We supply plant to contractors who pour industrial and car-park floors. Striking off fresh concrete by hand is slow and heavy work, and we want a concrete floor levelling robot to do it.

1. It drives over reinforcing mesh through fresh concrete under remote control. In one pass it levels the concrete to the site's rotating laser and leaves a closed surface without wheel tracks.
2. Each pass covers at least 1.8 m of width. Output is at least 400 m² an hour, and travel between bays at least 0.35 m/s.
3. The finished surface lies 20 to 180 mm above the level the wheels run on, and within 5 mm of the set grade. The laser plane is about 1.3 m above it.
4. The concrete heaped in front of the levelling edge pushes back with about 600 N.
5. All wheels keep contact where the mesh differs by 60 mm from one side to the other. The robot turns round within 7 m.
6. In any position it is at most 2.5 m long, 2.2 m wide and 1.9 m high. It weighs no more than 450 kg and can be lifted by crane.
7. It runs on 48 V, is rated at 1.7 kW, and works a six-hour pour on one charge.
8. It works in cement slurry and is hosed down after every pour. Grit must not stop its moving joints.
9. A stop on the machine and one on the remote each cut drive power without relying on software, and the machine then holds still.
10. Parts that wear on the concrete are changed on site with hand tools.
11. We expect to buy 120 a year. It is a middle-priced professional machine: cost matters, but a breakdown during a pour costs more.

The choice of processes and suppliers is open.

# The design

**What the pour asks for**

1. *Pull.* I size at the limit of 450 kg, or 4,415 N. Wading on mesh, I assume a rolling resistance of 0.2: 883 N, plus 600 N at the edge, makes 1,483 N.

2. *Snag.* If one blade end catches, it can take all the wheels' pull. This sizes the head, not the 600 N.

3. *Pace.* A 1.98 m strip needs only 0.056 m/s for 400 m²/h. Travel between bays sets the top speed.

**Where the head goes, and what it does to the wheels**

4. *The head trails.* Ahead of the wheels or between them, it would leave their tracks in the floor. The price is a light front. The head, about 94 kg, hangs 0.57 m behind the rear axle, and the other 300 kg act 0.47 m ahead of it. That leaves a quarter of the weight on the front wheels.

5. *Four driven wheels, the front pair steered.* Skid steering would drag the front tyres sideways: 0.7 × 1,104 N × 0.9 m is about 700 N m. At rated torque the rear pair turns the machine with only 483 N × 0.9 m = 435 N m, and front tyres that slide sideways add little. The front wheels turn 25° outside and 30° inside. At 30° the tyre comes within about 200 mm of the centreline, so behind the 400 mm nose the body narrows to 256 mm.

6. *A rocking front axle.* With a rigid axle, a 60 mm step would lift a wheel. The beam rocks ±5° on a 20 mm pin, which gives 900 × sin 5° = 78 mm across the track. Two 23 N/mm springs centre it. They are preloaded by 20 mm and move 14 mm, so they never go slack.

**Turning the wheels**

7. *Drives.* Each wheel has a 250 W servo with a brake and a 200:1 planetary reducer: 0.8 N m × 200 × 0.88 = 140 N m. On a 290 mm radius, four give 1,930 N. At 0.6 grip the front pair can use only 660 N, so 1,630 N remains against 1,483 N. At 0.4 m/s the motor turns at 2,630 of its 3,000 rpm.

8. *Hubs.* If the reducer shaft carried the wheel, a rear load of 1,660 N at 119 mm would put 217 MPa, reversing every turn, into its 21 mm spline root. Instead each hub runs in two 32007 taper roller bearings, and the spline floats, carrying torque only.

9. *Steering.* If both front tyres drag about their kingpins, that takes 0.7 × 1,104 N × 0.175 m = 135 N m. The 2.5 kN screw cylinder gives 200 N m at its shortest lever, 80 mm.

**Holding grade at both ends**

10. *Lift and grade are separate.* If the lifting frame also set the grade, 160 mm of travel on its 335 mm arm would tilt blade and masts by 28°. So one screw cylinder lifts and levels the frame, and two posts 1,060 mm apart set the grade. With the frame level, the edge travels from 11 mm below the tyres' plane to 239 mm above.

11. *Lift.* 94 kg at 0.36 m is 332 N m. On the shortest lever, 204 mm, that needs 1.6 kN of the rated 2.5 kN. The screw locks itself.

12. *Grade cylinders.* Each carries about 310 N of weight. With 600 N at the edge on one post and full stroke, guide friction adds 0.15 × 3,050 N = 460 N. The ball-screw cylinders are rated at 1 kN. Both ends are pinned, so the posts and guides take the bending.

13. *Posts.* The full pull on one blade end puts 1,930 × 1,530 / 1,060 = 2,790 N on the near post. At working depth the lever is 385 mm, and a 29.9 mm post sees 410 MPa; at the stroke's end it is 425 mm and 450 MPa. Mild steel would bend. The posts are 42CrMo4, hardened to 38 HRC, ground and chromed, in greased bronze bushes behind wipers.

14. *Unequal posts.* A 250 mm difference stretches the span between the feet by 29 mm. Both feet turn on pins, and the right one can also slide 34 mm outward on a rod.

**Cutting and closing the surface**

15. *Scraper.* A 4 mm folded blade is backed by a 30 × 80 × 2.5 mm tube. With 1,930 N on its tip the tube alone sees 164 MPa, against a yield of 235. A full-speed snag would make that 300: it needs a 4 mm wall, or proof that the blade shares the load. A 450 HB strip on twelve bolts takes the wear and sets down 6 mm in its slots. The end plates wear too, and welded ones would need a workshop. So each is held by two M8 screws, 48 mm apart, in a 12 mm plug welded into the tube's end. If 1,930 N catches a plate's lower corner, 84 mm below the screws' middle, one screw takes 1,930 × 84 / 48 + 965 = 4,340 N, or about 120 MPa in shear.

16. *Plate.* A plate fixed to the scraper would copy its height errors. This one floats 60 mm on parallel links and is shaken at 3,000 rpm. It is an aluminium extrusion, 1,980 mm over its caps, so it runs only where the strip has cleared. Captive rubber mounts keep it attached if the rubber tears.

**Making 120 a year**

17. Casting tools would not pay for parts needed in hundreds.
- Chassis, brackets and panels: laser-cut and folded S235 or DC01. Fits are bored or reamed, and panel threads tapped, after welding.
- Beams and arms: sawn tube. The head's cross beam, arms and guide cheeks are S355.
- Hubs, kingpins, housings and bosses: turned.
- Plate: an own extrusion, about 237 m a year.
- Bought: tyres, rims, motors, reducers, cylinders, bearings, battery, drives, laser receivers, vibrator, safety relay.

**Power, leads and stopping**

18. The 48 V, 90 Ah battery lies low between the chassis sides. At 0.2 m/s, 1,483 N takes 300 W at the ground, or about 420 W from the battery. With 120 W for the vibrator and 144 W for the controls, that is 684 W. Six hours allow 720 W.

19. The wheel motors' leads pass split grommets. The leads to the grade motors, vibrator and level sensor share one conduit with a gaiter at its bend. The bays have no vents; the servo drives give their heat to the steel floor.

20. A two-channel safety relay reads both stops and opens two contactors in series. The brakes then close. The controller can only read the relay.

**Order of assembly**

- Weld and coat the frames; build hubs and gear motors on the bench.
- Fit the rear drives, then pin in the front axle with its springs free and run down the jack screws.
- Fit battery, drives, tray, hatch and panels.
- Pin on the head frame; add guides, posts, scraper, plate and masts.
- Fit wheels and lid, then test the stop circuit.

For service, the tray and its rails unscrew so that the battery lifts out. The strip and the scraper's end plates change with a spanner.

**Check against the brief**

- Strip width: met, 1,980 mm.
- Output and travel speed: met by calculation, 0.4 m/s. Grip in wet concrete is to be tested.
- Surface height: met, −11 to 239 mm; the lowest drive parts clear 222 mm.
- Grade within 5 mm, and a closed surface: to be tested.
- Laser height: met, about 1.29 m, adjustable.
- 600 N at the edge: not shown yet. 1,630 N against 1,483 N is under a tenth in hand on assumed grip and rolling resistance, before the plate's drag. Measure all three on wet mesh; if the pull falls short, the rear motors must grow.
- Uneven mesh: met, 78 mm.
- Turning: met, about 6.0 m.
- Size at the worst positions: met, about 2.21 m long, 2.01 m wide and 1.68 m high.
- Mass: met. The nominal mass is 370 kg, but my piece-by-piece estimate is 395 kg.
- Crane lifting: met with a spreader and vertical slings. At 450 kg, each rear M10 eye takes about 145 kg of its 230, and at most about 175 if the slings are unequal.
- 48 V: met. 1.7 kW: to be tested. Motors and controls add up to 1,574 W at their ratings, but to 1,724 W if lift and steering run together. The controller therefore runs only one of them at a time: the lift waits while the machine steers. The wheel motors' losses come on top; the drives' current limits must be set to hold the total.
- Six hours: to be tested. The 36 W in hand must also feed the grade and steering cylinders, whose use is to be worked out. At 0.1 m/s, still 713 m²/h, driving takes 210 W less.
- Slurry and hosing: to be tested; the flanks rely on sealant.
- Grit in the joints: not met yet. The arm pivots and the cylinders' eyes need seals, and the rod ends boots.
- Stops: designed in, to be tested.
- Wear parts on site: met for the strip, on its bolts, for the scraper's end plates, on two screws each, and for the plate, on four link pins once its vibrator is unscrewed.
- Cost: not costed.

**Trade-offs I accept**

- Nothing releases the blade in a snag. At full speed I estimate 750 MPa, or 820 at the stroke's end, in a post that yields near 1,000. The scraper's tube stays open.
- The plate's ends shake more than its middle, an estimated 0.8 against 0.5 mm when clean, and more unevenly under concrete.
- The steering cylinder has only about 1 mm left at its short end.
- Long sheets don't fit the tumbler, so their cut edges must be brushed by hand.

design.py (build123d, millimetres) builds the pieces and their assembly, and ends with product, the parts list, where each made piece names the folder of its shop programs. Its other words: bodies: what moves as one, the first standing still; joins: how the copies of a body hold; joints: a tree, each at 0 in the pose drawn; stops: copies that meet at the end of a range; loops: pins that close a linkage; couples: gears, screws, belts and cables; rolls: how it runs on the floor; springs: their two ends; cables: drawn only; order: each copy with the way it comes from, and how far; show: about six seconds of the product at work; along: threaded on before the wire is fixed; yearly: how many are made in a year; spec: the ratings, loads, sizes and flows of such a product; drives: what moves each axis; tools: tool points with their payload; unit: two parts of one bought reducer or screw. Part 1 of 5:

FILE: design.py
"""Concrete floor levelling robot: four driven wheels, a steered rocking axle, and a trailing head with scraper and vibrating plate."""
from functools import cache
from math import acos, atan2, cos, degrees, dist, hypot, radians, sin, tan

from build123d import *


# ---- Running gear. x runs from the rear axle toward the head; the left side is -y.
WHEELBASE, TRACK, TYRE_R, TYRE_W = 900, 900, 290, 230
FRONT_X, AXLE_Z = -WHEELBASE, TYRE_R
BEAD_R, LIP_R, WELL_R, RIM_W, RIM_T = 152.5, 167, 136, 203, 3  # 12 x 8 inch rim
LUGS, LUG_H = 18, 16  # the tread's blocks
WHEEL_PCD, WHEEL_PILOT, DISC_T, WINDOW_R = 80, 50, 4, 86
WHEEL_TURN = (-27, 0, 0, 0)  # front left, front right, rear left, rear right

# ---- Wheel drive, along its axis from the drive plate's outer face
DRIVE_Y, DRIVE_T, DRIVE_W, DRIVE_TOP = 335, 10, 150, 70
REDUCER_SQ, REDUCER_L, REDUCER_PILOT, REDUCER_PCD, REDUCER_FLANGE, RATIO = 90, 140, 80, 100, 12, 200  # planetary frame size 90
SPLINE_ROOT, SPLINE_D, SPLINE_W, SHAFT_END = 21, 25, 5, 40  # ISO 14 straight spline 6 x 21 x 25
SPLINE_FLOAT, SPLINE_PLAY = 0.4, 0.2  # on the diameters and across the teeth: the hub floats on the shaft, which carries torque only
MOTOR_SQ, MOTOR_L, MOTOR_PILOT, MOTOR_PCD, MOTOR_SHAFT = 60, 130, 50, 70, 14  # 60 mm servo flange
MOTOR_KEY, MOTOR_KEY_TOP = 5, 9  # DIN 6885 key 5 x 5
OUTLET_BACK, OUTLET_H, OUTLET_L, MOTOR_PLUG_M = 70, 14, 20, 17  # the motor's lead leaves by a low swivel elbow; its plug, 23 across, passes the cable holes and sits on the drive
BEARING_ID, BEARING_OD, BEARING_W, BEARING_GAP = 35, 62, 18, 19  # 32007 taper roller bearings, back to back
CONE_SEAT, CUP_SEAT = BEARING_ID + 0.02, BEARING_OD - 0.03  # m5 and N7
BEARING_SPAN = 2 * BEARING_W + BEARING_GAP
SEAL_ID, SEAL_W, SHOULDER_D, RELIEF_D = 45, 8, 56, 32.6
HOUSING_D, HOUSING_FLANGE, HOUSING_L, HOUSING_PCD = 78, 125, 79, 108
HUB_SEAT, HUB_FLANGE, HUB_FACE, HUB_END, CAP_PCD, CAP_T = 12, 104, 103, 110, 40, 8

# ---- Front axle and steering
KINGPIN_Y, KINGPIN_PCD, KINGPIN_SEAT, KINGPIN_TOP, KINGPIN_SPIGOT = 275, 56, 24, 91, 25
KNUCKLE_T, KNUCKLE_BACK, GUSSET_T, GUSSET_X = 12, 50, 6, 69
GUSSET_SCREWS, KNUCKLE_GUARD_T = [(24, 36), (48, 16)], 3  # inboard of the drive plate, and below the knuckle top
KNUCKLE_Z = AXLE_Z + DRIVE_TOP + KNUCKLE_T
BOSS_D, BOSS_Z0, BOSS_Z1, BOSS_PCD, KINGPIN_CAP_T = 80, 12, 97, 71, 4
BEAM, BEAM_WALL, ROCK_Z, ROCK = 60, 4, 420, 5
STEER_ARM, ACKERMANN, LOCK, ROD_END_L, BALL_W = 110, 32, (-25, 30), 54, 20  # the outer wheel turns 25 degrees, the inner 30
ARM_Y = KINGPIN_Y - ACKERMANN
TIE_HALF = ARM_Y - 38
STEER_L, PIN_BOSS_D, PIN_BOSS_H, HANGER_T, HANGER_GAP, HANGER_WAY = 354, 28, 18, 10, 100, (60, 95)
STOP_INBOARD, STOP_W, STOP_H, STOP_ANGLE = 70, 46, 28, 0.3 - LOCK[0]  # the outer wheel's knuckle meets its stop just past the lock
STOP_CORNER = (KNUCKLE_BACK - STOP_INBOARD * cos(radians(STOP_ANGLE))) / sin(radians(STOP_ANGLE))
CLAMP_Y, CLAMP_T, CLAMP_PITCH = 140, 12, 22
SPRING_Y, SPRING_OD, SPRING_WIRE, SPRING_L, SPRING_FREE, SEAT_T = 163, 58, 7, 115, 135, 4
JACK_L, JACK_NUT_H, JACK_SOCKET, JACK_HOLE = 80, 10, 6, 13  # the springs stand free until the axle is pinned; two screws then press them down
CUP_Z = ROCK_Z + BEAM / 2 + 2 * SEAT_T + SPRING_L
BRIDGE_Z = CUP_Z - JACK_SOCKET + JACK_L - JACK_NUT_H - 20
PIN_D, BUSH_OD, BUSH_L, BUSH_FLANGE, PIVOT_BOSS_D, END_PLAY = 20, 24, 16, 2, 32, 1
AXLE_BUSH_OD, AXLE_BUSH_L, AXLE_BUSH_RIM, AXLE_BUSH_FLANGE, AXLE_BOSS_D = 23, 30, 30, 1.5, 40  # 10 MPa under the front wheels' rated pull

# ---- Body
SKIN, LID_Z, LID_TOP, HUMP_TOP = 1.5, 668, 728, 796
LID_FRONT, LID_REAR, LID_NOSE, LID_WIDE = -1165, 180, 203, 308
BROW_Z, HUMP_X0, HUMP_X1, HUMP_FOOT, FLARE_X0, FLARE_X1 = 735, -1098, -723, -663, -526, -445
NOSE_X, NOSE_END, NOSE_Y, NOSE_Z, NOSE_CHAMFER = -1160, -727, 200, 480, 20
WAIST_Y, WAIST_END, FLANK_X, FLANK_Y, REAR_X = 128, -580, -443, 305, 177
PANEL_TOP, SKIRT_LOW, SKIRT_HIGH, SKIRT_STEP = 680, 267, 325, -398
EYES = ((-888, 100, HUMP_TOP), (157, 280, LID_TOP))
EYE_BAR_W, EYE_BAR_T = 40, 12
AERIAL, BUTTON_Y = (-986, -119), (-20, 110)
RATING_W, RATING_H, RATING_T, RATING_Z, RATING_ALONG = 88, 56, 1, 564, 112
FLANK_SCREWS = [(x, z) for x in (-420, 152) for z in (392, 650)]
WAIST_SCREWS = [(-597, 302), (-597, 650)]
SILL_SCREWS = [(-220, 377), (-30, 377)]
NOSE_SCREWS = [(-1122, 505), (-1122, 650), (-746, 320), (-746, 650)]
FRONT_SCREWS = [(y, z) for y in (-150, 150) for z in (505, 630)]
PANEL_HOLE, PANEL_WASHER, LID_HOLE = 8, (4.3, 12, 1.6), 16  # on the welded chassis the panels float 2 mm each way under their washers, and the lid 3 mm under its eyes
HATCH_SCREWS = [(y, z) for y in (-165, 0, 165) for z in (376, 512)]
HATCH = [(-188, 340, 4), (188, 340, 4), (188, 510, 4), (168, 530, 4), (-168, 530, 4), (-188, 510, 4)]
GASKET_T, GASKET_GAP, LID_SEAL = 3, 2, (10, 8)

# ---- Chassis
SIDE_T, WALL_T, FLOOR_T, ROOF_T, SIDE_TOP, CHIN_Z = 5, 4, 4, 2, 650, 440
SIDE_Y = WAIST_Y - SKIN
INNER_Y, WALL_X, WALL_Y = SIDE_Y - SIDE_T, REAR_X - WALL_T, FLANK_Y - SKIN
PAN_X0, PAN_X1, PAN_Z, WING_X = -738, -165, 286, -400
WALL_FLANGE, SILL_H, DRAINS, DRAIN_D = 42, 25, [(PAN_X0 + 26, 0), (PAN_X1 - 32, 0)], 10
CHANNEL_X, CHANNEL_T, CHANNEL_Z = 71, 5, 280
FLOOR_Z = AXLE_Z + DRIVE_TOP
DECK_Z, ROOF_Z = FLOOR_Z + FLOOR_T, PANEL_TOP - ROOF_T
WING_Z, TOWER_FOOT = (DECK_Z + ROOF_Z) / 2, 100
CABLE_WINDOWS, WINDOW_CORNER = [(-240, 585, 90, 80), (-10, 510, 260, 200)], 20  # x, z, width, height
TRIM_X0, TRIM_X1, TRIM_GRIP, TRIM_T = -285, -130, 6, 2
GUARD_SCREWS, GUARD_T = [(-230, 295), (230, 295)], 2
MOTOR_WAY_Y, FRONT_WAY_Y, FRONT_WAY_Z, WAY_D = 70, 60, 564, 30
FRONT_WAYS = [(-FRONT_WAY_Y, FRONT_WAY_Z), (FRONT_WAY_Y, FRONT_WAY_Z), (0, FRONT_WAY_Z + 40)]
TWIN_WAYS = ((8, 4), (4, -6))  # diameter and place of the motor cable and the angle sensor's lead in their grommet
TRAY_X0, TRAY_X1, TRAY_Y, TRAY_Z, TRAY_T = -665, -280, 113, 596, 2  # it lies on two rails, 8.5 clear of each chassis side
TRAY_PITCH, TRAY_HOLE, TRAY_WASHER = (256, 194), 11, (6.4, 17, 3)
RAIL_X, RAIL_H, RAIL_LIP, RAIL_TAB, RAIL_PITCH, RAIL_SCREW_Z = -504, 30, 13.5, 34, 132, 574
RAIL_SCREWS = [(RAIL_X - RAIL_PITCH / 2, RAIL_SCREW_Z), (RAIL_X + RAIL_PITCH / 2, RAIL_SCREW_Z)]

# ---- Electrics
BATTERY_X, BATTERY, BATTERY_FEET = -455, (490, 230, 250), (516, 160)
DRIVE_BOX, DRIVER_BOX, GYRO_BOX, RELAY_BOX = (97, 150, 36), (70, 100, 30), (44, 70, 22), (56, 150, 30)
CONTACTOR_BOX, BLOCK_BOX, FUSE_BOX, CONVERTER_BOX = (56, 90, 60), (56, 110, 36), (40, 90, 30), (64, 120, 34)
EAR, EAR_T = 10, 3
BAY_X, BAY_Y = (-335, -228, -125), 213
CONTACTOR_AT, BLOCK_AT, FUSE_AT, CONVERTER_AT = (-115, -60), (-115, 55), (120, -68), (120, 50)
SECOND_CONTACTOR_AT, CHARGE_FUSE_AT = (45, 0), (-45, 0)
DECK_UNITS = {"Contactor": (CONTACTOR_BOX, CONTACTOR_AT, 3), "Distribution block": (BLOCK_BOX, BLOCK_AT, 2), "Main fuse": (FUSE_BOX, FUSE_AT, 2), "Converter": (CONVERTER_BOX, CONVERTER_AT, 2),
              "Second contactor": (CONTACTOR_BOX, SECOND_CONTACTOR_AT, 3), "Charge fuse": (FUSE_BOX, CHARGE_FUSE_AT, 2)}
RELAY_AT, RADIO_AT, GYRO_AT, DRIVERS_AT = (-632, 0), (-558, -54), (-558, 60), ((-325, -54), (-325, 54))
BOARD_X, BOARD, BOARD_HOLES, STANDOFF_H = -443, (100, 150, 1.6), (90, 140), 10
BOARD_PLUGS = {name: (x, 15 * k - 52.5) for x, row in ((-42, ("radio", None, None, "safety", "left angle", "right angle", "gyroscope", "supply")),
                                                       (42, ("left receiver", "left bus", None, None, "battery", "right bus", "right receiver"))) for k, name in enumerate(row) if name}
SOCKETS = [(-200, 635), (200, 635), (-70, 635), (70, 635), (70, 570)]  # receivers, head conduit, lift cylinder, charger
RECEIVER_M, HEAD_M, LIFT_M, CHARGE_M = 16, 40, 20, 25  # a shell size for each circuit: no plug fits another's socket
SOCKET_M, SOCKET_FLATS = (RECEIVER_M, RECEIVER_M, HEAD_M, LIFT_M, CHARGE_M), {16: 20, 20: 24, 25: 30, 40: 46}
PLUG_L, ELBOW_AT, ELBOW_L, ELBOW_ANGLE = 44, 70, 44, 52
ISOLATOR_AT, ISOLATOR_D, ISOLATOR_PITCH = (-70, 570), 45, 58

# ---- Head. u runs rearward from the pivot along the arms, w up along the posts.
PIVOT_X, PIVOT_Z, HEAD_PITCH = 215, 442, 4.5
LIFT_ARM_Y, LIFT_ARM, LIFT_ARM_TAIL, TUBE_WALL = 230, 40, 22, 3
FORK_GAP, FORK_T, FORK_H, FORK_BOLTS, FORK_HOLES = 50, 5, 130, 100, [(-9, 45), (4, 28)]
POST_U, POST_Y, CROSS_W, CROSS_WALL, CROSS_HALF = 335, 530, 50, 5, 484
DECK_U0, DECK_T, LUG_T, LUG_R, LEVEL_AT = 262, 4, 5, 16, (286, 130)
CYLINDER_TOP, CYLINDER_FOOT = (198, 692), (346, 59)  # (x, z) on the body, (u, w) on the head
CYLINDER_CLOSED, CYLINDER_STROKE, CYLINDER_BARREL, EYE_W, EYE_GAP, EYE_D = 310, 120, 280, 29, 30, 12
BLOCK_T, BLOCK_W, BLOCK_H, CHEEK_T, BLOCK_PITCH, CROSS_BOLTS, CRUSH_D = 64, 84, 70, 8, (64, 44), (395, 465), 22
CHEEK_FACE = BLOCK_T / 2 + CHEEK_T
CROSS_BOLT_D, CROSS_SHANK, CROSS_BOLT_L, CROSS_WASHER = 13, 82.5, 105, (13.5, 24, 8)  # DIN 609 M12: its shank ends inside the thick washer, so the nut clamps the cheeks
DOWEL_D, DOWEL_L, DOWEL_SLOT = 10, 24, 11
DOWELS = [(-BLOCK_PITCH[0] / 2, 0), (BLOCK_PITCH[0] / 2, 0)]
SLEEVE_D, SLEEVE_BORE, SLEEVE_SEAT, SLEEVE_NECK, SLEEVE_TOP, SLEEVE_CAP_D, SLEEVE_CAP_W = 55, 33, 48, 50, 230, (62, 54), (205, 245)
GUIDE_OD, GUIDE_L, POST_D, POST_W = 36, 40, 30, (-196, 660)
WIPER_D, WIPER_L, NIPPLE_W = 40, 7, 70
POST_GROUND = POST_D - 0.1  # 0.04 is left for the chrome, 0.06 runs free
GRADE_OFFSET, GRADE_PIN_W, GRADE_TUBE, GRADE_MOTOR, GRADE_RANGE = 80, -10, 373, 50, (-235, 15)  # with the head level, the blade's edge goes from 11 below the tyres' plane to 239 above it
YOKE_W, YOKE_T, YOKE_WIDE, YOKE_ARM, YOKE_PIN = 624, 28, 45, 30, 8
YOKE_PIN_W = YOKE_W + YOKE_T / 2
YOKE_TAIL, YOKE_SLIT, PINCH_Y, ROD_EYE_D, ROD_EYE_W, YOKE_FORK = 34, 2, -22, 24, 13.8, 14
MAST_D, MAST_WALL, MAST_W, STAFF_D, STAFF_WALL, STAFF_W = 30, 2.4, (490, 954), 25, 2, (680, 1138)  # the staff telescopes in the mast
MAST_SLIT = (3, 90)  # under the yoke, so that its clamp closes the mast on the post
COLLAR_D, LOW_COLLAR_H, TOP_COLLAR_H = 44, 36, 14
RECEIVER_W, RECEIVER_OFFSET, RECEIVER_D, RECEIVER_H, RECEIVER_BASE = 1009, 53, 66, 165, (-49, -21)
BLADE_HALF, BLADE_T, BLADE_U, BLADE_TOP, BLADE_FOOT, BLADE_EDGE, WING_U, WING_CLEAR = 996, 4, 285, -50, -194, -218, 192, 8
BLADE_BACK = [(BLADE_U, BLADE_FOOT), (BLADE_U, BLADE_TOP - 32), (BLADE_U - 22, BLADE_TOP)]
STRIP_HALF, STRIP_T, STRIP_R, STRIP_TOP, STRIP_SET, STRIP_HOLE = 990, 4, 12, -160, 6, 9  # the wear strip on the blade's front
STRIP_BACK = [(BLADE_U - 15, BLADE_EDGE), (BLADE_U - BLADE_T, BLADE_EDGE + 18), (BLADE_U - BLADE_T, STRIP_TOP)]
STRIP_BOLTS = [(y, -178) for y in range(-935, 936, 170)]
STRIP_STOCK = 3  # ground off the edge after folding
SPINE, SPINE_W = (30, 80, 2.5), -126
SPINE_U = BLADE_U + SPINE[0]
SPINE_PLUG_T, END_SCREWS = 12, [(SPINE_U - SPINE[0] / 2, SPINE_W + w) for w in (-24, 24)]  # the end plates are screwed to plugs in the spine
FOOT_W, FOOT_FLATS, FOOT_FLAT_TOP, FOOT_RUN_OUT, FOOT_PIN_L = -183, 20, -169, 6, 60  # the post's foot and all that is in the shoes
FOOT_BUSH_D, FOOT_BUSH_L, FOOT_BUSH_RIM, FOOT_WASHER, FOOT_CAP_T = 16, 16, 20, (12.1, 25, 3), 4
SHOE_WIDE, SHOE_HALF, SHOE_LOW, SHOE_CORNER = 64, 35, POST_W[0] - FOOT_W, 7
FOOT_PLAY, FOOT_CORD = 0.7, 3  # end play for the thickest washers and flanges; the two O-rings, squeezed 22 %, centre the foot in it
SHOE_POCKET = (FOOT_FLATS + 2 * (FOOT_WASHER[2] + BUSH_FLANGE) + FOOT_PLAY, 44)
SHOE_SLIDE = (-6, 34)  # the right shoe's room: inward for the frame's errors, outward for a whole stroke between the posts
SLIDE_AT, SLIDE_BOSS_R, SLIDE_LUG_T = (37, 33), 18, 8  # the slide rod lies behind and above the foot pin
SHOE_RELIEF = 10  # under the slide rod the shoe is cut back, clear of the plate's nose on its upper stop
SHOE_BACK = SLIDE_AT[0] + SLIDE_BOSS_R - SHOE_RELIEF
SLIDE_BUSH, SLIDE_WIPER = (PIN_D, BUSH_OD, 20), (PIN_D - 0.1, 28, 5)
SLIDE_L = SHOE_WIDE + SHOE_SLIDE[1] - SHOE_SLIDE[0] + 2 * SLIDE_LUG_T
LINK_Y, LINK_L, LINK_GAP, LINK_W, LINK_T, LINK_PIN = 410, 88, 42, 24, 6, 10
LINK_ROOT, LINK_DROOP, FLOAT = (345, -90), 13, 40
LINK_TIP = (LINK_ROOT[0] + LINK_L * cos(radians(LINK_DROOP)), LINK_ROOT[1] - LINK_L * sin(radians(LINK_DROOP)))
LINK_FORK, LINK_CHEEK_T, LINK_BUSH_D, LINK_BUSH_SEAT, LINK_BUSH_BORE, HOOK_GROOVE = 42, 4, 16, 14, 10.2, 3
PLATE_HALF, PLATE_NOSE, PLATE_CHIN, PLATE_RIB, PLATE_HEEL, PLATE_END_T = 987, 398, 424, 435, 572, 3  # it runs within the width that the scraper has cleared
PLATE_SOLE, PLATE_LIP, PLATE_FLOOR, PLATE_TOP, PLATE_WALL = -262, -234, -232, -200, 5
PLATE_ATTACK, FLANGE_W, FLANGE_T, FLANGE_END = 3.5, 25, 10, 850  # the sole's front half rises toward the nose; the ribs' flanges run out in a long taper
TROUGH_U, TROUGH_HALF = (PLATE_RIB + PLATE_HEEL) / 2, (PLATE_HEEL - PLATE_RIB) / 2 - PLATE_WALL
FRAME_T, FRAME_U0, FRAME_HALF, FRAME_WINDOW = 12, 425, 455, (120, 365)
FRAME_SCREWS = [(u, s * y) for u in (452, 555) for s in (-1, 1) for y in (130, 210, 290, 370, 442)]
MOUNT_U, MOUNT_D, MOUNT_H, BASE_T, BASE_EDGE, WEDGE_T = (457, 527), 30, 19, 6, 17, 2
MOUNT_NECK, MOUNT_SLEEVE_D, MOUNT_PLAY, PAD_T, PAD_FREE, MOUNT_SHIM, SNUBBER = 22, 12, 2, 8, 9, (8.4, 30, 1), (9, 28, 3)
MOUNT_SLEEVE_L = MOUNT_H + BASE_T + PAD_T
FRAME_TOP = PLATE_TOP + FRAME_T
BASE_W = FRAME_TOP + MOUNT_SHIM[2] + MOUNT_H
VIBRATOR_H, VIBRATOR_FEET = 46, (92, 56)
CLEAT_T, CLEAT_R, CLEAT_SCREWS = 16, 1.5, [(y, PLATE_TOP - 17) for y in range(-100, 101, 40)]
JUNCTION, JUNCTION_HALF, JUNCTION_EARS, JUNCTION_BRANCH, JUNCTION_INLET, CONDUIT_D = (382, -35), 60, 140, 35, (-30, 44), 24  # (u, y)
GAITER_D = CONDUIT_D + 8
CLIP_Y = 290
PLATE_SPRING_OD, PLATE_SPRING_WIRE, PLATE_SPRING_COILS = 22, 2.5, 20  # 2.3 N/mm: 76 N with the plate hanging, 34 N at work
PLATE_SPRING_LOOP = PLATE_SPRING_OD - PLATE_SPRING_WIRE  # this and the spring's lengths are taken on the middle of the wire
LINK_DIAGONAL = dist(LINK_ROOT, (LINK_TIP[0], LINK_TIP[1] - LINK_GAP))
PLATE_SPRING_FREE = PLATE_SPRING_COILS * PLATE_SPRING_WIRE + 2 * PLATE_SPRING_LOOP
PLATE_SPRING_L = LINK_DIAGONAL + LINK_BUSH_SEAT + PLATE_SPRING_WIRE  # round the far sides of both grooves

EDGE_BREAK = 0.3  # cut edges that a hand meets are chamfered, tumbled or brushed by this much, and drawn square
CLEARANCE = {3: 3.4, 4: 4.5, 5: 5.5, 6: 6.6, 8: 9, 10: 11}
CLINCH_HOLE, BUTTON_HOLE, AERIAL_HOLE = {4: 5.4, 6: 8.7}, 22.4, 16.5
PITCH = {3: 0.5, 4: 0.7, 5: 0.8, 6: 1, 8: 1.25, 10: 1.5, 12: 1.75, 16: 2}
UP = (Align.CENTER, Align.CENTER, Align.MIN)
DOWN = (Align.CENTER, Align.CENTER, Align.MAX)
CUT = Mode.SUBTRACT
BOTH = (-1, 1)


# ---------------------------------------------------------------- Sketches and features that many pieces share
def outline(*corners, bevel=False):
    """A closed outline through (x, y); a third number rounds that corner, or bevels it."""
    points, edges, cuts = [Vector(*c[:2]) for c in corners], [], []
    for before, point, after, corner in zip(points[-1:] + points, points, points[1:] + points[:1], corners):
        a, b, size = (before - point).normalized(), (after - point).normalized(), (*corner, 0)[2]
        half = acos(max(a.dot(b), -1)) / 2
        reach = size if bevel else size / tan(half)
        cuts.append((point + a * reach, point + b * reach))
        if size:
            edges.append(Edge.make_line(*cuts[-1]) if bevel else Edge.make_three_point_arc(cuts[-1][0], point + (a + b).normalized() * (size / sin(half) - size), cuts[-1][1]))
    edges += [Edge.make_line(p[1], q[0]) for p, q in zip(cuts, cuts[1:] + cuts[:1]) if (p[1] - q[0]).length > 1e-6]
    with BuildSketch() as sketch:
        make_face(edges)
    return sketch.sketch


def half_section(*corners):
    """The (radius, z) section of a turned piece; a third number chamfers that corner."""
    return Plane.XZ * outline(*corners, bevel=True)


def folded(path, t, inner=None):
    """The section of a folded sheet that lies to the left of the path; its inner radius is one thickness, unless another is given."""
    points, inner = [Vector(*p) for p in path], inner or t
    ways = [(b - a).normalized() for a, b in zip(points, points[1:])]
    face, back = [], []
    for point, a, b in zip(points, [ways[0], *ways], [*ways, ways[-1]]):
        turn = a.cross(b).Z
        mate = point + Vector(-a.Y - b.Y, a.X + b.X) * (t / (1 + a.dot(b)))
        radii = (0, 0) if abs(turn) < 1e-6 else (inner + t, inner) if turn > 0 else (inner, inner + t)
        face.append((point.X, point.Y, radii[0]))
        back.append((mate.X, mate.Y, radii[1]))
    return outline(*face, *back[::-1])


def box_section(w, h, wall):
    with BuildSketch() as sketch:
        RectangleRounded(w, h, 1.5 * wall)
        RectangleRounded(w - 2 * wall, h - 2 * wall, 0.5 * wall, mode=CUT)
    return sketch.sketch


def circle_of(pcd, count=4, start=45):
    return [(pcd / 2 * cos(radians(start + 360 * k / count)), pcd / 2 * sin(radians(start + 360 * k / count))) for k in range(count)]


def grid_of(a, b, centre=(0, 0)):
    return [(centre[0] + i * a / 2, centre[1] + j * b / 2) for i in BOTH for j in BOTH]


def ears_of(box, centre=(0, 0)):
    return [(centre[0], centre[1] + s * (box[1] - EAR) / 2) for s in BOTH]


def holes(d, points, plane=Plane.XY, depth=None):
    """Holes square to the plane: right through, or so deep below it."""
    with Locations(*[plane.location * Pos(*p) for p in points]):
        Cylinder(d / 2, depth or 2500, align=DOWN if depth else (Align.CENTER,) * 3, mode=CUT)


def lead_in(d, points, plane=Plane.XY, size=0.5):
    """Countersinks the holes where they open on the plane."""
    with Locations(*[plane.location * Pos(*p) for p in points]):
        Cone(d / 2, d / 2 + size, size, align=DOWN, mode=CUT)


def underside(z):
    return Plane((0, 0, z), x_dir=(1, 0, 0), z_dir=(0, 0, -1))


def post(d, z0, z1, points=((0, 0),), plane=Plane.XY, mode=Mode.ADD):
    """Round bosses from z0 to z1 above the plane."""
    with Locations(*[plane.location * Pos(x, y, z0) for x, y in points]):
        Cylinder(d / 2, z1 - z0, align=UP, mode=mode)


def block(x0, x1, y0, y1, z0, z1, mode=Mode.ADD):
    with Locations(((x0 + x1) / 2, (y0 + y1) / 2, (z0 + z1) / 2)):
        Box(abs(x1 - x0), abs(y1 - y0), abs(z1 - z0), mode=mode)


def hexagon(across, z0, z1, mode=Mode.ADD):
    with BuildSketch(Plane.XY.offset(z0)) as sketch:
        RegularPolygon(across / 2, 6, major_radius=False)
    extrude(sketch.sketch, amount=z1 - z0, mode=mode)


def other_hand(part):
    with BuildPart() as piece:
        add(part)
        mirror(about=Plane.XZ, mode=Mode.REPLACE)
    return piece.part


def make_chassis_side():
    stop_z = ROCK_Z + BEAM / 2 / cos(radians(ROCK)) + SIDE_Y * tan(radians(ROCK))  # the rocking beam stops on this edge
    front, tower, rear_top = NOSE_X + SKIN + WALL_T, HUMP_TOP - SKIN - EYE_BAR_T, LID_TOP - SKIN - EYE_BAR_T
    eye_x, bar = EYES[0][0], EYE_BAR_W / 2
    with BuildPart() as piece:
        with BuildSketch():
            add(outline((front, CHIN_Z), (-1100, CHIN_Z, 10), (-1075, stop_z, 10), (PAN_X0 - 12, stop_z, 10), (PAN_X0 - 12, PAN_Z - 6, 10), (PAN_X1 + 15, PAN_Z - 6, 10),
                        (-110, 320, 10), (-CHANNEL_X, 320), (-CHANNEL_X, FLOOR_Z, 2 * CHANNEL_T), (CHANNEL_X, FLOOR_Z, 2 * CHANNEL_T), (CHANNEL_X, 335), (WALL_X, 335),
                        (WALL_X, rear_top), (EYES[1][0] - bar, rear_top), (100, SIDE_TOP, 20), (WING_X + 8, SIDE_TOP, 5), (WING_X + 8, ROOF_Z, 2),
                        (eye_x + TOWER_FOOT / 2, ROOF_Z), (eye_x + bar, tower), (eye_x - bar, tower), (eye_x - TOWER_FOOT / 2, ROOF_Z), (front, ROOF_Z)))
            for x, z, w, h in ((-1045, 560, 130, 110), *CABLE_WINDOWS):
                with Locations((x, z)):
                    RectangleRounded(w, h, WINDOW_CORNER, mode=CUT)
            with Locations((FRONT_X, BRIDGE_Z)):
                RectangleRounded(LIFT_ARM + 0.2, LIFT_ARM + 0.2, 4.5, mode=CUT)
        extrude(amount=SIDE_T)
        holes(4, WAIST_SCREWS)
        holes(5, RAIL_SCREWS)
    return piece.part


def make_front_wall():
    with BuildPart() as piece:
        with BuildSketch():
            add(outline((-140, CHIN_Z, 6), (140, CHIN_Z, 6), (172, NOSE_Z, 6), (172, ROOF_Z, 2), (-172, ROOF_Z, 2), (-172, NOSE_Z, 6)))
            with Locations((0, 565)):
                RectangleRounded(170, 120, 20, mode=CUT)
        extrude(amount=WALL_T)
        holes(4, FRONT_SCREWS)
    return piece.part


def make_nose_roof():
    """Keeps what the front wheels throw up out of the lid."""
    front, rear, y = NOSE_X + SKIN + 1, NOSE_END - 2 * SKIN, NOSE_Y - 4
    with BuildPart() as piece:
        with BuildSketch():
            add(outline((front, -y, NOSE_CHAMFER), (rear, -y, 3), (rear, y, 3), (front, y, NOSE_CHAMFER), bevel=True))
            with Locations(*[(EYES[0][0], s * (SIDE_Y - SIDE_T / 2)) for s in BOTH]):
                Rectangle(TOWER_FOOT + 1, SIDE_T + 1, mode=CUT)
        extrude(amount=ROOF_T)
        holes(WAY_D, [(FRONT_X, s * SPRING_Y) for s in BOTH])  # for a spanner on the jack screws
    return piece.part


def make_rear_wall():
    """Its outer face is x = 0."""
    face = Plane.YZ
    with BuildPart() as piece:
        extrude(Plane.XY.offset(SKIRT_HIGH + 5) * folded([(-WALL_FLANGE, -WALL_Y), (0, -WALL_Y), (0, WALL_Y), (-WALL_FLANGE, WALL_Y)], WALL_T), amount=LID_TOP - SKIN - EYE_BAR_T - SKIRT_HIGH - 5)
        with BuildSketch(face):
            with Locations((0, PIVOT_Z)):
                RectangleRounded(210, 110, 15)
        extrude(amount=-WALL_T, mode=CUT)
        for spot, d in zip(SOCKETS, SOCKET_M):
            holes(d + 0.5, [spot], face)
        holes(ISOLATOR_D, [ISOLATOR_AT], face)
        holes(4, [(ISOLATOR_AT[0] + s * ISOLATOR_PITCH / 2, ISOLATOR_AT[1]) for s in BOTH], face)
        holes(4, HATCH_SCREWS, face)
        holes(CLEARANCE[10], grid_of(2 * LIFT_ARM_Y, FORK_BOLTS, (0, PIVOT_Z)), face)
        holes(4, [(x - REAR_X, z) for x, z in FLANK_SCREWS if x > 0], Plane.XZ)
    return piece.part


def make_wing():
    """Carries a flank and shuts the front of a side bay; turned over, it serves the other side."""
    with BuildPart() as piece:
        extrude(folded([(WALL_T, SIDE_Y), (WALL_T, WALL_Y), (-36, WALL_Y)], WALL_T), amount=ROOF_Z - WING_Z, both=True)
        holes(4, [(x - WING_X, z - WING_Z) for x, z in FLANK_SCREWS if x < 0], Plane.XZ)
    return piece.part


def make_battery_pan():
    with BuildPart() as piece:
        extrude(Plane.XZ * folded([(PAN_X0, ROOF_Z), (PAN_X0, PAN_Z), (PAN_X1, PAN_Z), (PAN_X1, FLOOR_Z), (WALL_X, FLOOR_Z)], FLOOR_T), amount=INNER_Y, both=True)
        holes(WAY_D, FRONT_WAYS, Plane.YZ)
        holes(WAY_D, [(0, s * MOTOR_WAY_Y) for s in BOTH])
        holes(CLINCH_HOLE[6], grid_of(*BATTERY_FEET, (BATTERY_X, 0)))
        holes(DRAIN_D, DRAINS)
        for box, centre, _ in DECK_UNITS.values():
            holes(4, ears_of(box, centre))
    return piece.part


def make_bay_floor():
    """The servo drives are screwed down on it, and give their heat to it and to the flank: the bay has no vents."""
    edge = WALL_Y - WALL_T
    with BuildPart() as piece:
        extrude(outline((WAIST_END + 5, SIDE_Y), (WALL_X, SIDE_Y), (WALL_X, edge, WALL_T), (FLANK_X + 2, edge, 5)), amount=FLOOR_T)
        holes(4, [p for x in BAY_X for p in ears_of(DRIVE_BOX, (x, BAY_Y))])
    return piece.part


def make_sill():
    """Shuts the gap between a bay's floor and its flank, which is screwed to it."""
    with BuildPart() as piece:
        block(WING_X + WALL_T, REAR_X - WALL_FLANGE, -WALL_T / 2, WALL_T / 2, FLOOR_Z, FLOOR_Z + SILL_H)
        holes(4, SILL_SCREWS, Plane.XZ)
    return piece.part


def make_axle_channel():
    with BuildPart() as piece:
        extrude(Plane.XZ * folded([(CHANNEL_X, CHANNEL_Z), (CHANNEL_X, FLOOR_Z), (-CHANNEL_X, FLOOR_Z), (-CHANNEL_X, CHANNEL_Z)], CHANNEL_T), amount=DRIVE_Y - DRIVE_T, both=True)
        holes(WAY_D + 14, [(0, s * MOTOR_WAY_Y) for s in BOTH])
        holes(8, ears_of(CONTACTOR_BOX, SECOND_CONTACTOR_AT) + ears_of(FUSE_BOX, CHARGE_FUSE_AT))  # room for the screws' tips
        holes(5, GUARD_SCREWS, Plane.YZ)
    return piece.part


def make_motor_guard():
    x = CHANNEL_X + GUARD_T
    with BuildPart() as piece:
        extrude(Plane.XZ * folded([(-x, 310), (-x, 226), (x, 226), (x, 310)], GUARD_T), amount=300, both=True)
        holes(CLEARANCE[5], GUARD_SCREWS, Plane.YZ)
        holes(12, [(0, y) for y in (-200, 0, 200)])  # drains
    return piece.part


def make_axle_hanger():
    with BuildPart() as piece:
        extrude(outline((-INNER_Y, 155), (-INNER_Y, 48), (-18, -28, 25), (18, -28, 25), (INNER_Y, 48), (INNER_Y, 155)), amount=HANGER_T)
        holes(PIN_D, [(0, 0)])
        lead_in(PIN_D, [(0, 0)], underside(0), 1)
        holes(HANGER_WAY[0], [(0, HANGER_WAY[1])])
    return piece.part


def make_spring_bridge():
    with BuildPart() as piece:
        extrude(Plane.XZ * box_section(LIFT_ARM, LIFT_ARM, TUBE_WALL), amount=SPRING_Y + 31, both=True)
        holes(JACK_HOLE, [(0, s * SPRING_Y) for s in BOTH])
    return piece.part


def make_spring_seat():
    spigot = SPRING_OD / 2 - SPRING_WIRE - 1
    with BuildPart() as piece:
        revolve(half_section((0, 0), (SPRING_OD / 2, 0), (SPRING_OD / 2, SEAT_T, 0.5), (spigot, SEAT_T), (spigot, SEAT_T + 12, 2), (0, SEAT_T + 12)), Axis.Z)
    return piece.part


def make_spring_cup():
    """A loose seat; the jack screw's tip stands in its socket."""
    with BuildPart() as piece:
        add(make_spring_seat())
        post(JACK_HOLE, 0, JACK_SOCKET, mode=CUT)
    return piece.part


def eye_bar(half, eye_y):
    with BuildPart() as piece:
        Box(EYE_BAR_W, 2 * half, EYE_BAR_T, align=DOWN)
        holes(10, [(0, s * eye_y) for s in BOTH])
    return piece.part


def make_front_eye_bar():
    return eye_bar(SIDE_Y + 8, EYES[0][1])


def make_rear_eye_bar():
    return eye_bar(WALL_Y - 3, EYES[1][1])


def make_wall_rib():
    """Behind the lift cylinder's lugs."""
    with BuildPart() as piece:
        Box(EYE_BAR_W, 2 * INNER_Y, EYE_BAR_T)
    return piece.part


def make_wall_lug():
    foot = REAR_X - CYLINDER_TOP[0]
    with BuildPart() as piece:
        extrude(outline((foot, -44), (LUG_R, -10, LUG_R), (LUG_R, 14, 13), (foot, 14)), amount=LUG_T)
        holes(EYE_D, [(0, 0)])
    return piece.part


# ---------------------------------------------------------------- Lid and panels
LID_PROFILE = [(LID_REAR, LID_Z), (LID_REAR, LID_TOP), (HUMP_FOOT, LID_TOP), (HUMP_X1, HUMP_TOP), (HUMP_X0, HUMP_TOP), (LID_FRONT, BROW_Z), (LID_FRONT, LID_Z)]
BROW = Plane(((LID_FRONT + HUMP_X0) / 2, 0, (BROW_Z + HUMP_TOP) / 2), x_dir=(0, 1, 0), z_dir=(BROW_Z - HUMP_TOP, 0, HUMP_X0 - LID_FRONT))
FLARE = Vector(FLANK_X - WAIST_END, WAIST_Y - FLANK_Y).normalized()
RATING = Plane(Vector(WAIST_END, -WAIST_Y, RATING_Z) + FLARE * RATING_ALONG, x_dir=FLARE, z_dir=(FLARE.Y, -FLARE.X, 0))
RATING_SCREWS = grid_of(RATING_W - 10, RATING_H - 10)


def make_lid_top():
    shift = SKIN * tan(atan2(LID_WIDE - LID_NOSE, FLARE_X1 - FLARE_X0) / 2)
    edge = [(LID_FRONT - 5, LID_NOSE - SKIN, 0), (FLARE_X0 + shift, LID_NOSE - SKIN, 2 * SKIN), (FLARE_X1 + shift, LID_WIDE - SKIN, SKIN), (LID_REAR + 5, LID_WIDE - SKIN, 0)]
    with BuildPart() as piece:
        extrude(Plane.XZ * folded(LID_PROFILE, SKIN), amount=LID_WIDE, both=True)
        extrude(outline(*edge, *[(x, -y, r) for x, y, r in edge[::-1]]), amount=HUMP_TOP + 5, mode=Mode.INTERSECT)
        extrude(Plane.YZ.offset(LID_REAR) * outline((-26, LID_Z - 5), (26, LID_Z - 5), (26, LID_TOP - 10, 4), (-26, LID_TOP - 10, 4)), amount=5, both=True, mode=CUT)
        holes(LID_HOLE, [(x, s * y) for x, y, _ in EYES for s in BOTH])
        holes(AERIAL_HOLE, [AERIAL])
        holes(BUTTON_HOLE, [(y, 0) for y in BUTTON_Y], BROW, 5)
    return piece.part


def make_left_lid_side():
    radii = (0, 2 * SKIN, SKIN, 2 * SKIN, 2 * SKIN, 2 * SKIN, 0)
    with BuildPart() as piece:
        extrude(Plane.XY.offset(LID_Z) * folded([(LID_FRONT, -LID_NOSE), (FLARE_X0, -LID_NOSE), (FLARE_X1, -LID_WIDE), (LID_REAR, -LID_WIDE)], SKIN), amount=HUMP_TOP - LID_Z)
        extrude(Plane.XZ * outline(*[(*p, r) for p, r in zip(LID_PROFILE, radii)]), amount=LID_WIDE + 5, mode=Mode.INTERSECT)
    return piece.part


def make_right_lid_side():
    return other_hand(make_left_lid_side())


def make_lid_seal():  # bought by the metre; it is stuck into the lid, bears on the panels' top edges and turns up at the rear wall
    (w, h), end, low = LID_SEAL, REAR_X - WALL_FLANGE, PANEL_TOP - 2
    with BuildPart() as piece:
        for inset, corner, mode in ((SKIN, 1, Mode.ADD), (SKIN + w, NOSE_CHAMFER, CUT)):
            shift = inset * tan(atan2(LID_WIDE - LID_NOSE, FLARE_X1 - FLARE_X0) / 2)
            edge = [(LID_FRONT + inset, LID_NOSE - inset, corner), (FLARE_X0 + shift, LID_NOSE - inset, 0), (FLARE_X1 + shift, LID_WIDE - inset, 0), (end, LID_WIDE - inset, 0)]
            extrude(Plane.XY.offset(low) * outline(*edge, *[(x, -y, c) for x, y, c in edge[::-1]], bevel=True), amount=h, mode=mode)
        block(NOSE_END - 2 * SKIN, WING_X + WALL_T + SKIN, -LID_WIDE, LID_WIDE, low, low + SKIN, CUT)  # it rides up over the flank shelves
        for s in BOTH:
            block(end - h, end, s * (LID_WIDE - SKIN - w), s * (LID_WIDE - SKIN), low, LID_TOP - SKIN)
    return piece.part


def make_front_panel():
    y, x = NOSE_Y - SKIN, NOSE_X + NOSE_CHAMFER
    with BuildPart() as piece:
        extrude(Plane.XY.offset(NOSE_Z) * folded([(x + 32, y), (x, y), (NOSE_X, y - NOSE_CHAMFER), (NOSE_X, NOSE_CHAMFER - y), (x, -y), (x + 32, -y)], SKIN), amount=PANEL_TOP - NOSE_Z)
        holes(CLEARANCE[4], FRONT_SCREWS, Plane.YZ)
        holes(CLINCH_HOLE[4], NOSE_SCREWS[:2], Plane.XZ)
    return piece.part


def make_nose_side():
    x = NOSE_X + NOSE_CHAMFER + 2
    with BuildPart() as piece:
        extrude(outline((x, PANEL_TOP), (x, NOSE_Z, 2), (-920, NOSE_Z, 2), (-920, 550, 2), (-856, 550, 2), (-856, NOSE_Z, 2), (-790, NOSE_Z, 10), (NOSE_END - 34, 430, 10),
                        (NOSE_END - 34, SKIRT_LOW, 2), (NOSE_END, SKIRT_LOW), (NOSE_END, PANEL_TOP)), amount=SKIN)
        holes(PANEL_HOLE, NOSE_SCREWS)
    return piece.part


@cache
def flank():
    y = SKIN - NOSE_Y
    with BuildPart() as piece:
        extrude(Plane.XY.offset(SKIRT_LOW) * folded([(NOSE_END - 33, y), (NOSE_END, y), (NOSE_END, -WAIST_Y), (WAIST_END, -WAIST_Y), (FLANK_X, -FLANK_Y), (REAR_X, -FLANK_Y)], SKIN), amount=PANEL_TOP - SKIRT_LOW)
        notch, top = DRIVE_W / 2 + 4, FLOOR_Z + 2  # round the rear axle
        extrude(Plane.XZ.offset(FLANK_Y) * outline((SKIRT_STEP, SKIRT_LOW - 5), (SKIRT_STEP, SKIRT_HIGH, 2), (-notch, SKIRT_HIGH), (-notch, top, 8), (notch, top, 8), (notch, SKIRT_HIGH),
                                                   (REAR_X + 5, SKIRT_HIGH), (REAR_X + 5, SKIRT_LOW - 5)), amount=5, both=True, mode=CUT)
        holes(PANEL_HOLE, FLANK_SCREWS + SILL_SCREWS + WAIST_SCREWS, Plane.XZ)
        holes(CLINCH_HOLE[4], NOSE_SCREWS[2:], Plane.XZ)
    return piece.part


def make_left_flank():
    with BuildPart() as piece:
        add(flank())
        holes(2.3, RATING_SCREWS, RATING, 5)
    return piece.part


def make_right_flank():
    return other_hand(flank())


def make_flank_shelf():  # closes the lid's overhang from below
    front, rear = NOSE_END - SKIN, WING_X + WALL_T
    with BuildPart() as piece:
        extrude(outline((front, INNER_Y, 2), (rear, INNER_Y, 2), (rear, FLANK_Y, 2), (FLANK_X, FLANK_Y, 2), (FLARE_X0 + 2, NOSE_Y, 2), (front, NOSE_Y, 2)), amount=SKIN)
    return piece.part


def make_rating_plate():
    with BuildPart() as piece:
        with BuildSketch():
            RectangleRounded(RATING_W, RATING_H, 4)
        extrude(amount=RATING_T)
        holes(3.2, RATING_SCREWS)
    return piece.part


def make_hatch():
    with BuildPart() as piece:
        extrude(outline(*HATCH), amount=SKIN)
        holes(CLEARANCE[4], HATCH_SCREWS)
    return piece.part


def make_hatch_gasket():
    with BuildPart() as piece:
        with BuildSketch():
            add(outline(*HATCH))
            with Locations((0, PIVOT_Z)):
                RectangleRounded(300, 110, 15, mode=CUT)
        extrude(amount=GASKET_T)
        holes(CLEARANCE[4], HATCH_SCREWS)
    return piece.part

# ---------------------------------------------------------------- Wheels and their drives
def make_tyre():
    """Bought: 23 x 9-12 all-terrain tyre, about its middle plane."""
    bead, side, crown = RIM_W / 2, TYRE_W / 2, TYRE_R - LUG_H
    grip = BEAD_R - 3.2  # the beads are stretched on to their seats
    outside = [(grip, bead, 0), (LIP_R + 2, bead, 0), (202, side + 1, 70), (226, side - 4, 0), (crown - 22, side - 15, 0), (crown - 8, side - 35, 0), (crown, 40, 0)]
    inside = [(grip, bead - 14, 0), (LIP_R + 6, bead - 11, 0), (202, side - 8, 0), (crown - 28, side - 23, 0), (crown - 16, side - 39, 0), (crown - 9, 40, 0)]
    tread = [(226, side - 9, 0), (235, side - 1, 0), (TYRE_R - 29, side - 6, 0), (TYRE_R - 11, side - 27, 0), (TYRE_R + 1, 44, 0)]
    root = [(crown - 27, side - 19, 0), (crown - 14, side - 37, 0), (crown - 7, 44, 0)]
    mirrored = lambda half: [(r, -z, k) for r, z, k in half[::-1]]
    with BuildPart() as lugs:
        extrude(Plane.XZ * outline(*tread, *mirrored(tread), *mirrored(root)[::-1], *root[::-1]), amount=50, both=True)
        Cylinder(TYRE_R, TYRE_W + 10, rotation=(0, 0, 180), mode=Mode.INTERSECT)
        with BuildSketch(Plane.YZ):
            for turn in (0, 180):
                add(outline((0, 125), (0, 95), (-32, 58), (-8, 48), (42, 88), (46, 125)), rotation=turn)
                add(outline((-46, 34), (-42, 5), (-4, 5), (24, 36), (6, 38), (-18, 26)), rotation=turn)
        extrude(amount=TYRE_R + 5, mode=Mode.INTERSECT)
    with BuildPart() as piece:
        revolve(Plane.XZ * outline(*outside, *mirrored(outside), *mirrored(inside)[::-1], *inside[::-1]), Axis.Z)
        with PolarLocations(0, LUGS, 180 / LUGS):
            add(lugs.part)
    return piece.part


def make_rim():
    """Bought: pressed steel rim, about its middle plane."""
    disc = DRIVE_Y + HUB_FACE - TRACK / 2
    half = [(LIP_R, RIM_W / 2), (BEAD_R, RIM_W / 2), (BEAD_R, 76), (BEAD_R - 8, 68), (BEAD_R - 8, 50), (WELL_R, 42)]
    path = half + [(r, -z) for r, z in half[::-1]]
    with BuildPart() as piece:
        revolve(Plane.XZ * outline(*path, *[(r - RIM_T * (r < LIP_R), z + (5 if abs(z) > 100 else 1.5) * (1 if z > 0 else -1), 2) for r, z in path[::-1]]), Axis.Z)
        with BuildSketch(Plane.XY.offset(disc)):
            Circle(WELL_R - 1)
            with PolarLocations(WINDOW_R, 6, 30):
                RectangleRounded(36, 58, 15, mode=CUT)
        extrude(amount=DISC_T)
        holes(WHEEL_PILOT + 0.2, [(0, 0)])
        holes(CLEARANCE[10], circle_of(WHEEL_PCD, start=0))
        post(8, 46, 78, [(0, -WELL_R + 2)])  # valve
    return piece.part


def make_drive_plate():
    with BuildPart() as piece:
        extrude(outline((-DRIVE_W / 2, DRIVE_TOP), (-DRIVE_W / 2, -68, 55), (DRIVE_W / 2, -68, 55), (DRIVE_W / 2, DRIVE_TOP)), amount=-DRIVE_T)
        holes(REDUCER_PILOT, [(0, 0)])
        for face in (Plane.XY, underside(-DRIVE_T)):
            lead_in(REDUCER_PILOT, [(0, 0)], face)
        holes(6, circle_of(REDUCER_PCD))
        holes(CLEARANCE[8], circle_of(HOUSING_PCD, start=0))
    return piece.part


def make_hub_housing():
    seat, spigot, step = CUP_SEAT / 2, REDUCER_PILOT / 2 - 0.025, HUB_SEAT + BEARING_W
    with BuildPart() as piece:
        revolve(half_section((seat, -4, 1), (spigot, -4, 0.8), (spigot, 0), (HOUSING_FLANGE / 2, 0, 0.5), (HOUSING_FLANGE / 2, 12, 1), (HOUSING_D / 2, 12, 2), (HOUSING_D / 2, HOUSING_L, 1), (seat, HOUSING_L, 1),
                             (seat, step + BEARING_GAP), (SHOULDER_D / 2, step + BEARING_GAP), (SHOULDER_D / 2, step), (seat, step)), Axis.Z)
        holes(8, circle_of(HOUSING_PCD, start=0))
    return piece.part


def make_hub():
    seat, land, bore = CONE_SEAT / 2, HUB_SEAT + BEARING_SPAN, (SPLINE_ROOT + SPLINE_FLOAT) / 2
    with BuildPart() as piece:
        revolve(half_section((bore, -1, 0.8), (BEARING_ID / 2, -1, 1.2), (BEARING_ID / 2, HUB_SEAT - 2), (RELIEF_D / 2, HUB_SEAT - 2), (RELIEF_D / 2, HUB_SEAT + 1), (seat, HUB_SEAT + 1), (seat, land), (SEAL_ID / 2, land, 1),
                             (SEAL_ID / 2, HUB_FACE - 12, 2), (HUB_FLANGE / 2, HUB_FACE - 12, 1), (HUB_FLANGE / 2, HUB_FACE, 1), (WHEEL_PILOT / 2, HUB_FACE), (WHEEL_PILOT / 2, HUB_END, 1),
                             (14.5, HUB_END, 0.5), (14.5, land + 1), (bore, land + 1)), Axis.Z)
        with BuildSketch(Plane.XY.offset(-1)):
            with PolarLocations(0, 3):
                Rectangle(SPLINE_D + SPLINE_FLOAT, SPLINE_W + SPLINE_PLAY)
        extrude(amount=land + 2, mode=CUT)
        holes(10, circle_of(WHEEL_PCD, start=0))
        holes(4, circle_of(CAP_PCD, start=0), Plane.XY.offset(HUB_END), 12)
    return piece.part


def make_hub_cap():
    with BuildPart() as piece:
        Cylinder(WHEEL_PILOT / 2 - 0.5, CAP_T, align=UP)
        holes(CLEARANCE[4], circle_of(CAP_PCD, start=0))
        holes(8, [(0, 0)])  # grease plug
    return piece.part


def make_bearing_cone():
    with BuildPart() as piece:
        revolve(half_section((BEARING_ID / 2, 0, 0.8), (23, 0), (23, 2), (28, 2), (23.5, BEARING_W - 1), (BEARING_ID / 2, BEARING_W - 1, 0.3)), Axis.Z)
    return piece.part


def make_bearing_cup():
    with BuildPart() as piece:
        revolve(half_section((27.28, 4.5), (BEARING_OD / 2, 4.5), (BEARING_OD / 2, BEARING_W, 0.8), (23.23, BEARING_W)), Axis.Z)
    return piece.part


def make_shaft_seal():
    with BuildPart() as piece:
        revolve(half_section((SEAL_ID / 2, 0), (SEAL_ID / 2 + 2, 0), (SEAL_ID / 2 + 2, 6), (BEARING_OD / 2 - 2, 6), (BEARING_OD / 2 - 2, 0), (BEARING_OD / 2, 0, 0.5), (BEARING_OD / 2, SEAL_W), (SEAL_ID / 2, SEAL_W)), Axis.Z)
    return piece.part


def make_locknut():
    with BuildPart() as piece:
        revolve(half_section((BEARING_ID / 2, 0), (22, 0), (26, 2.5), (26, 8), (BEARING_ID / 2, 8)), Axis.Z)
        with PolarLocations(26, 4):
            Box(4, 5, 20, mode=CUT)
    return piece.part


def make_reducer_case():
    """Bought: its mounting face is z = 0, and the motor's lies at -REDUCER_L."""
    with BuildPart() as piece:
        with BuildSketch():
            RectangleRounded(REDUCER_SQ, REDUCER_SQ, 8)
        extrude(amount=-REDUCER_FLANGE)
        post(REDUCER_PILOT - 0.03, 0, 5)
        post(REDUCER_SQ - 2, 30 - REDUCER_L, -REDUCER_FLANGE)
        with BuildSketch(Plane.XY.offset(-REDUCER_L)):
            RectangleRounded(MOTOR_SQ + 2, MOTOR_SQ + 2, 4)
        extrude(amount=30)
        post(35.1, -30, 5, mode=CUT)
        post(70.1, -95, -30, mode=CUT)
        post(28.1, -REDUCER_L, -95, mode=CUT)
        post(MOTOR_PILOT + 0.03, -REDUCER_L, 4 - REDUCER_L, mode=CUT)
        holes(CLEARANCE[6], circle_of(REDUCER_PCD), depth=REDUCER_FLANGE)
        post(4, -REDUCER_L, 12 - REDUCER_L, circle_of(MOTOR_PCD), mode=CUT)
    return piece.part


def make_reducer_output():
    with BuildPart() as piece:
        revolve(half_section((0, -60), (35, -60), (35, -30.05), (17.5, -30.05), (17.5, 6), (SPLINE_ROOT / 2, 6), (SPLINE_ROOT / 2, SHAFT_END + DRIVE_T, 1), (0, SHAFT_END + DRIVE_T)), Axis.Z)
        with BuildSketch(Plane.XY.offset(6)):
            with PolarLocations(0, 3):
                Rectangle(SPLINE_D + 1, SPLINE_W)
            Circle(SPLINE_D / 2, mode=Mode.INTERSECT)
        extrude(amount=SHAFT_END + DRIVE_T - 8)
    return piece.part


def make_reducer_input():
    with BuildPart() as piece:
        revolve(half_section((0, -60.1), (35, -60.1), (35, -94.95), (14, -94.95), (14, 6 - REDUCER_L), (MOTOR_SHAFT / 2, 6 - REDUCER_L, 0.5), (MOTOR_SHAFT / 2, 32 - REDUCER_L), (0, 32 - REDUCER_L)), Axis.Z)
        block(0, MOTOR_KEY_TOP + 0.3, -MOTOR_KEY / 2, MOTOR_KEY / 2, -REDUCER_L, 32 - REDUCER_L, CUT)
    return piece.part


def make_servo_stator():
    """Bought: case with windings, brake and encoder; its flange is z = 0."""
    with BuildPart() as piece:
        with BuildSketch():
            RectangleRounded(MOTOR_SQ, MOTOR_SQ, 4)
        extrude(amount=-7)
        extrude(Plane.XY.offset(-7) * outline(*[(x, y, 16) for x, y in ((-30, -30), (30, -30), (30, 30), (-30, 30))], bevel=True), amount=7 - MOTOR_L)
        post(MOTOR_PILOT, 0, 3)
        post(30.4, -80, -12, mode=CUT)
        post(MOTOR_SHAFT + 0.06, -115, 3, mode=CUT)
        holes(CLEARANCE[4], circle_of(MOTOR_PCD), depth=7)
    return piece.part


def make_motor_outlet():
    """Bought with the motor: it swivels on z = 0, and the lead leaves toward +x."""
    with BuildPart() as piece:
        post(22, 0, OUTLET_H)
        chamfer(piece.edges().group_by(Axis.Z)[-1], 0.5)
        post(12, 0, OUTLET_L, [(0, OUTLET_H / 2)], Plane.YZ)
    return piece.part


def make_servo_rotor():
    with BuildPart() as piece:
        post(MOTOR_SHAFT - 0.01, -114, 30)
        block(0, MOTOR_KEY_TOP, 0.01 - MOTOR_KEY / 2, MOTOR_KEY / 2 - 0.01, 7, 27)
        post(30, -79.95, -12.05)
    return piece.part


# ---------------------------------------------------------------- Front axle
def make_axle_beam():
    with BuildPart() as piece:
        extrude(Plane.XZ * box_section(BEAM, BEAM, BEAM_WALL), amount=KINGPIN_Y - 28, both=True)
        holes(BOSS_D + 0.2, [(0, s * KINGPIN_Y) for s in BOTH])
        holes(AXLE_BOSS_D + 0.2, [(0, 0)], Plane.YZ)
        holes(4, [(s * CLAMP_Y, 0) for s in BOTH], Plane.YZ.offset(BEAM / 2), BEAM_WALL)
    return piece.part


def make_kingpin_boss():
    seat, step = CUP_SEAT / 2, KINGPIN_SEAT + BEARING_W
    with BuildPart() as piece:
        revolve(half_section((seat, BOSS_Z0, 1), (BOSS_D / 2, BOSS_Z0, 0.5), (BOSS_D / 2, BOSS_Z1, 0.5), (seat, BOSS_Z1, 1), (seat, step + BEARING_GAP), (SHOULDER_D / 2, step + BEARING_GAP), (SHOULDER_D / 2, step), (seat, step)), Axis.Z)
        holes(4, circle_of(BOSS_PCD, 3, 0), Plane.XY.offset(BOSS_Z1), 10)
    return piece.part


def pivot_boss(bore, outside, gap, flange):
    half = (gap - END_PLAY) / 2 - flange
    with BuildPart() as piece:
        revolve(half_section((bore / 2, -half, 0.5), (outside / 2, -half, 0.5), (outside / 2, half, 0.5), (bore / 2, half, 0.5)), Axis.Z)
    return piece.part


def make_axle_boss():
    return pivot_boss(AXLE_BUSH_OD, AXLE_BOSS_D, HANGER_GAP, AXLE_BUSH_FLANGE)
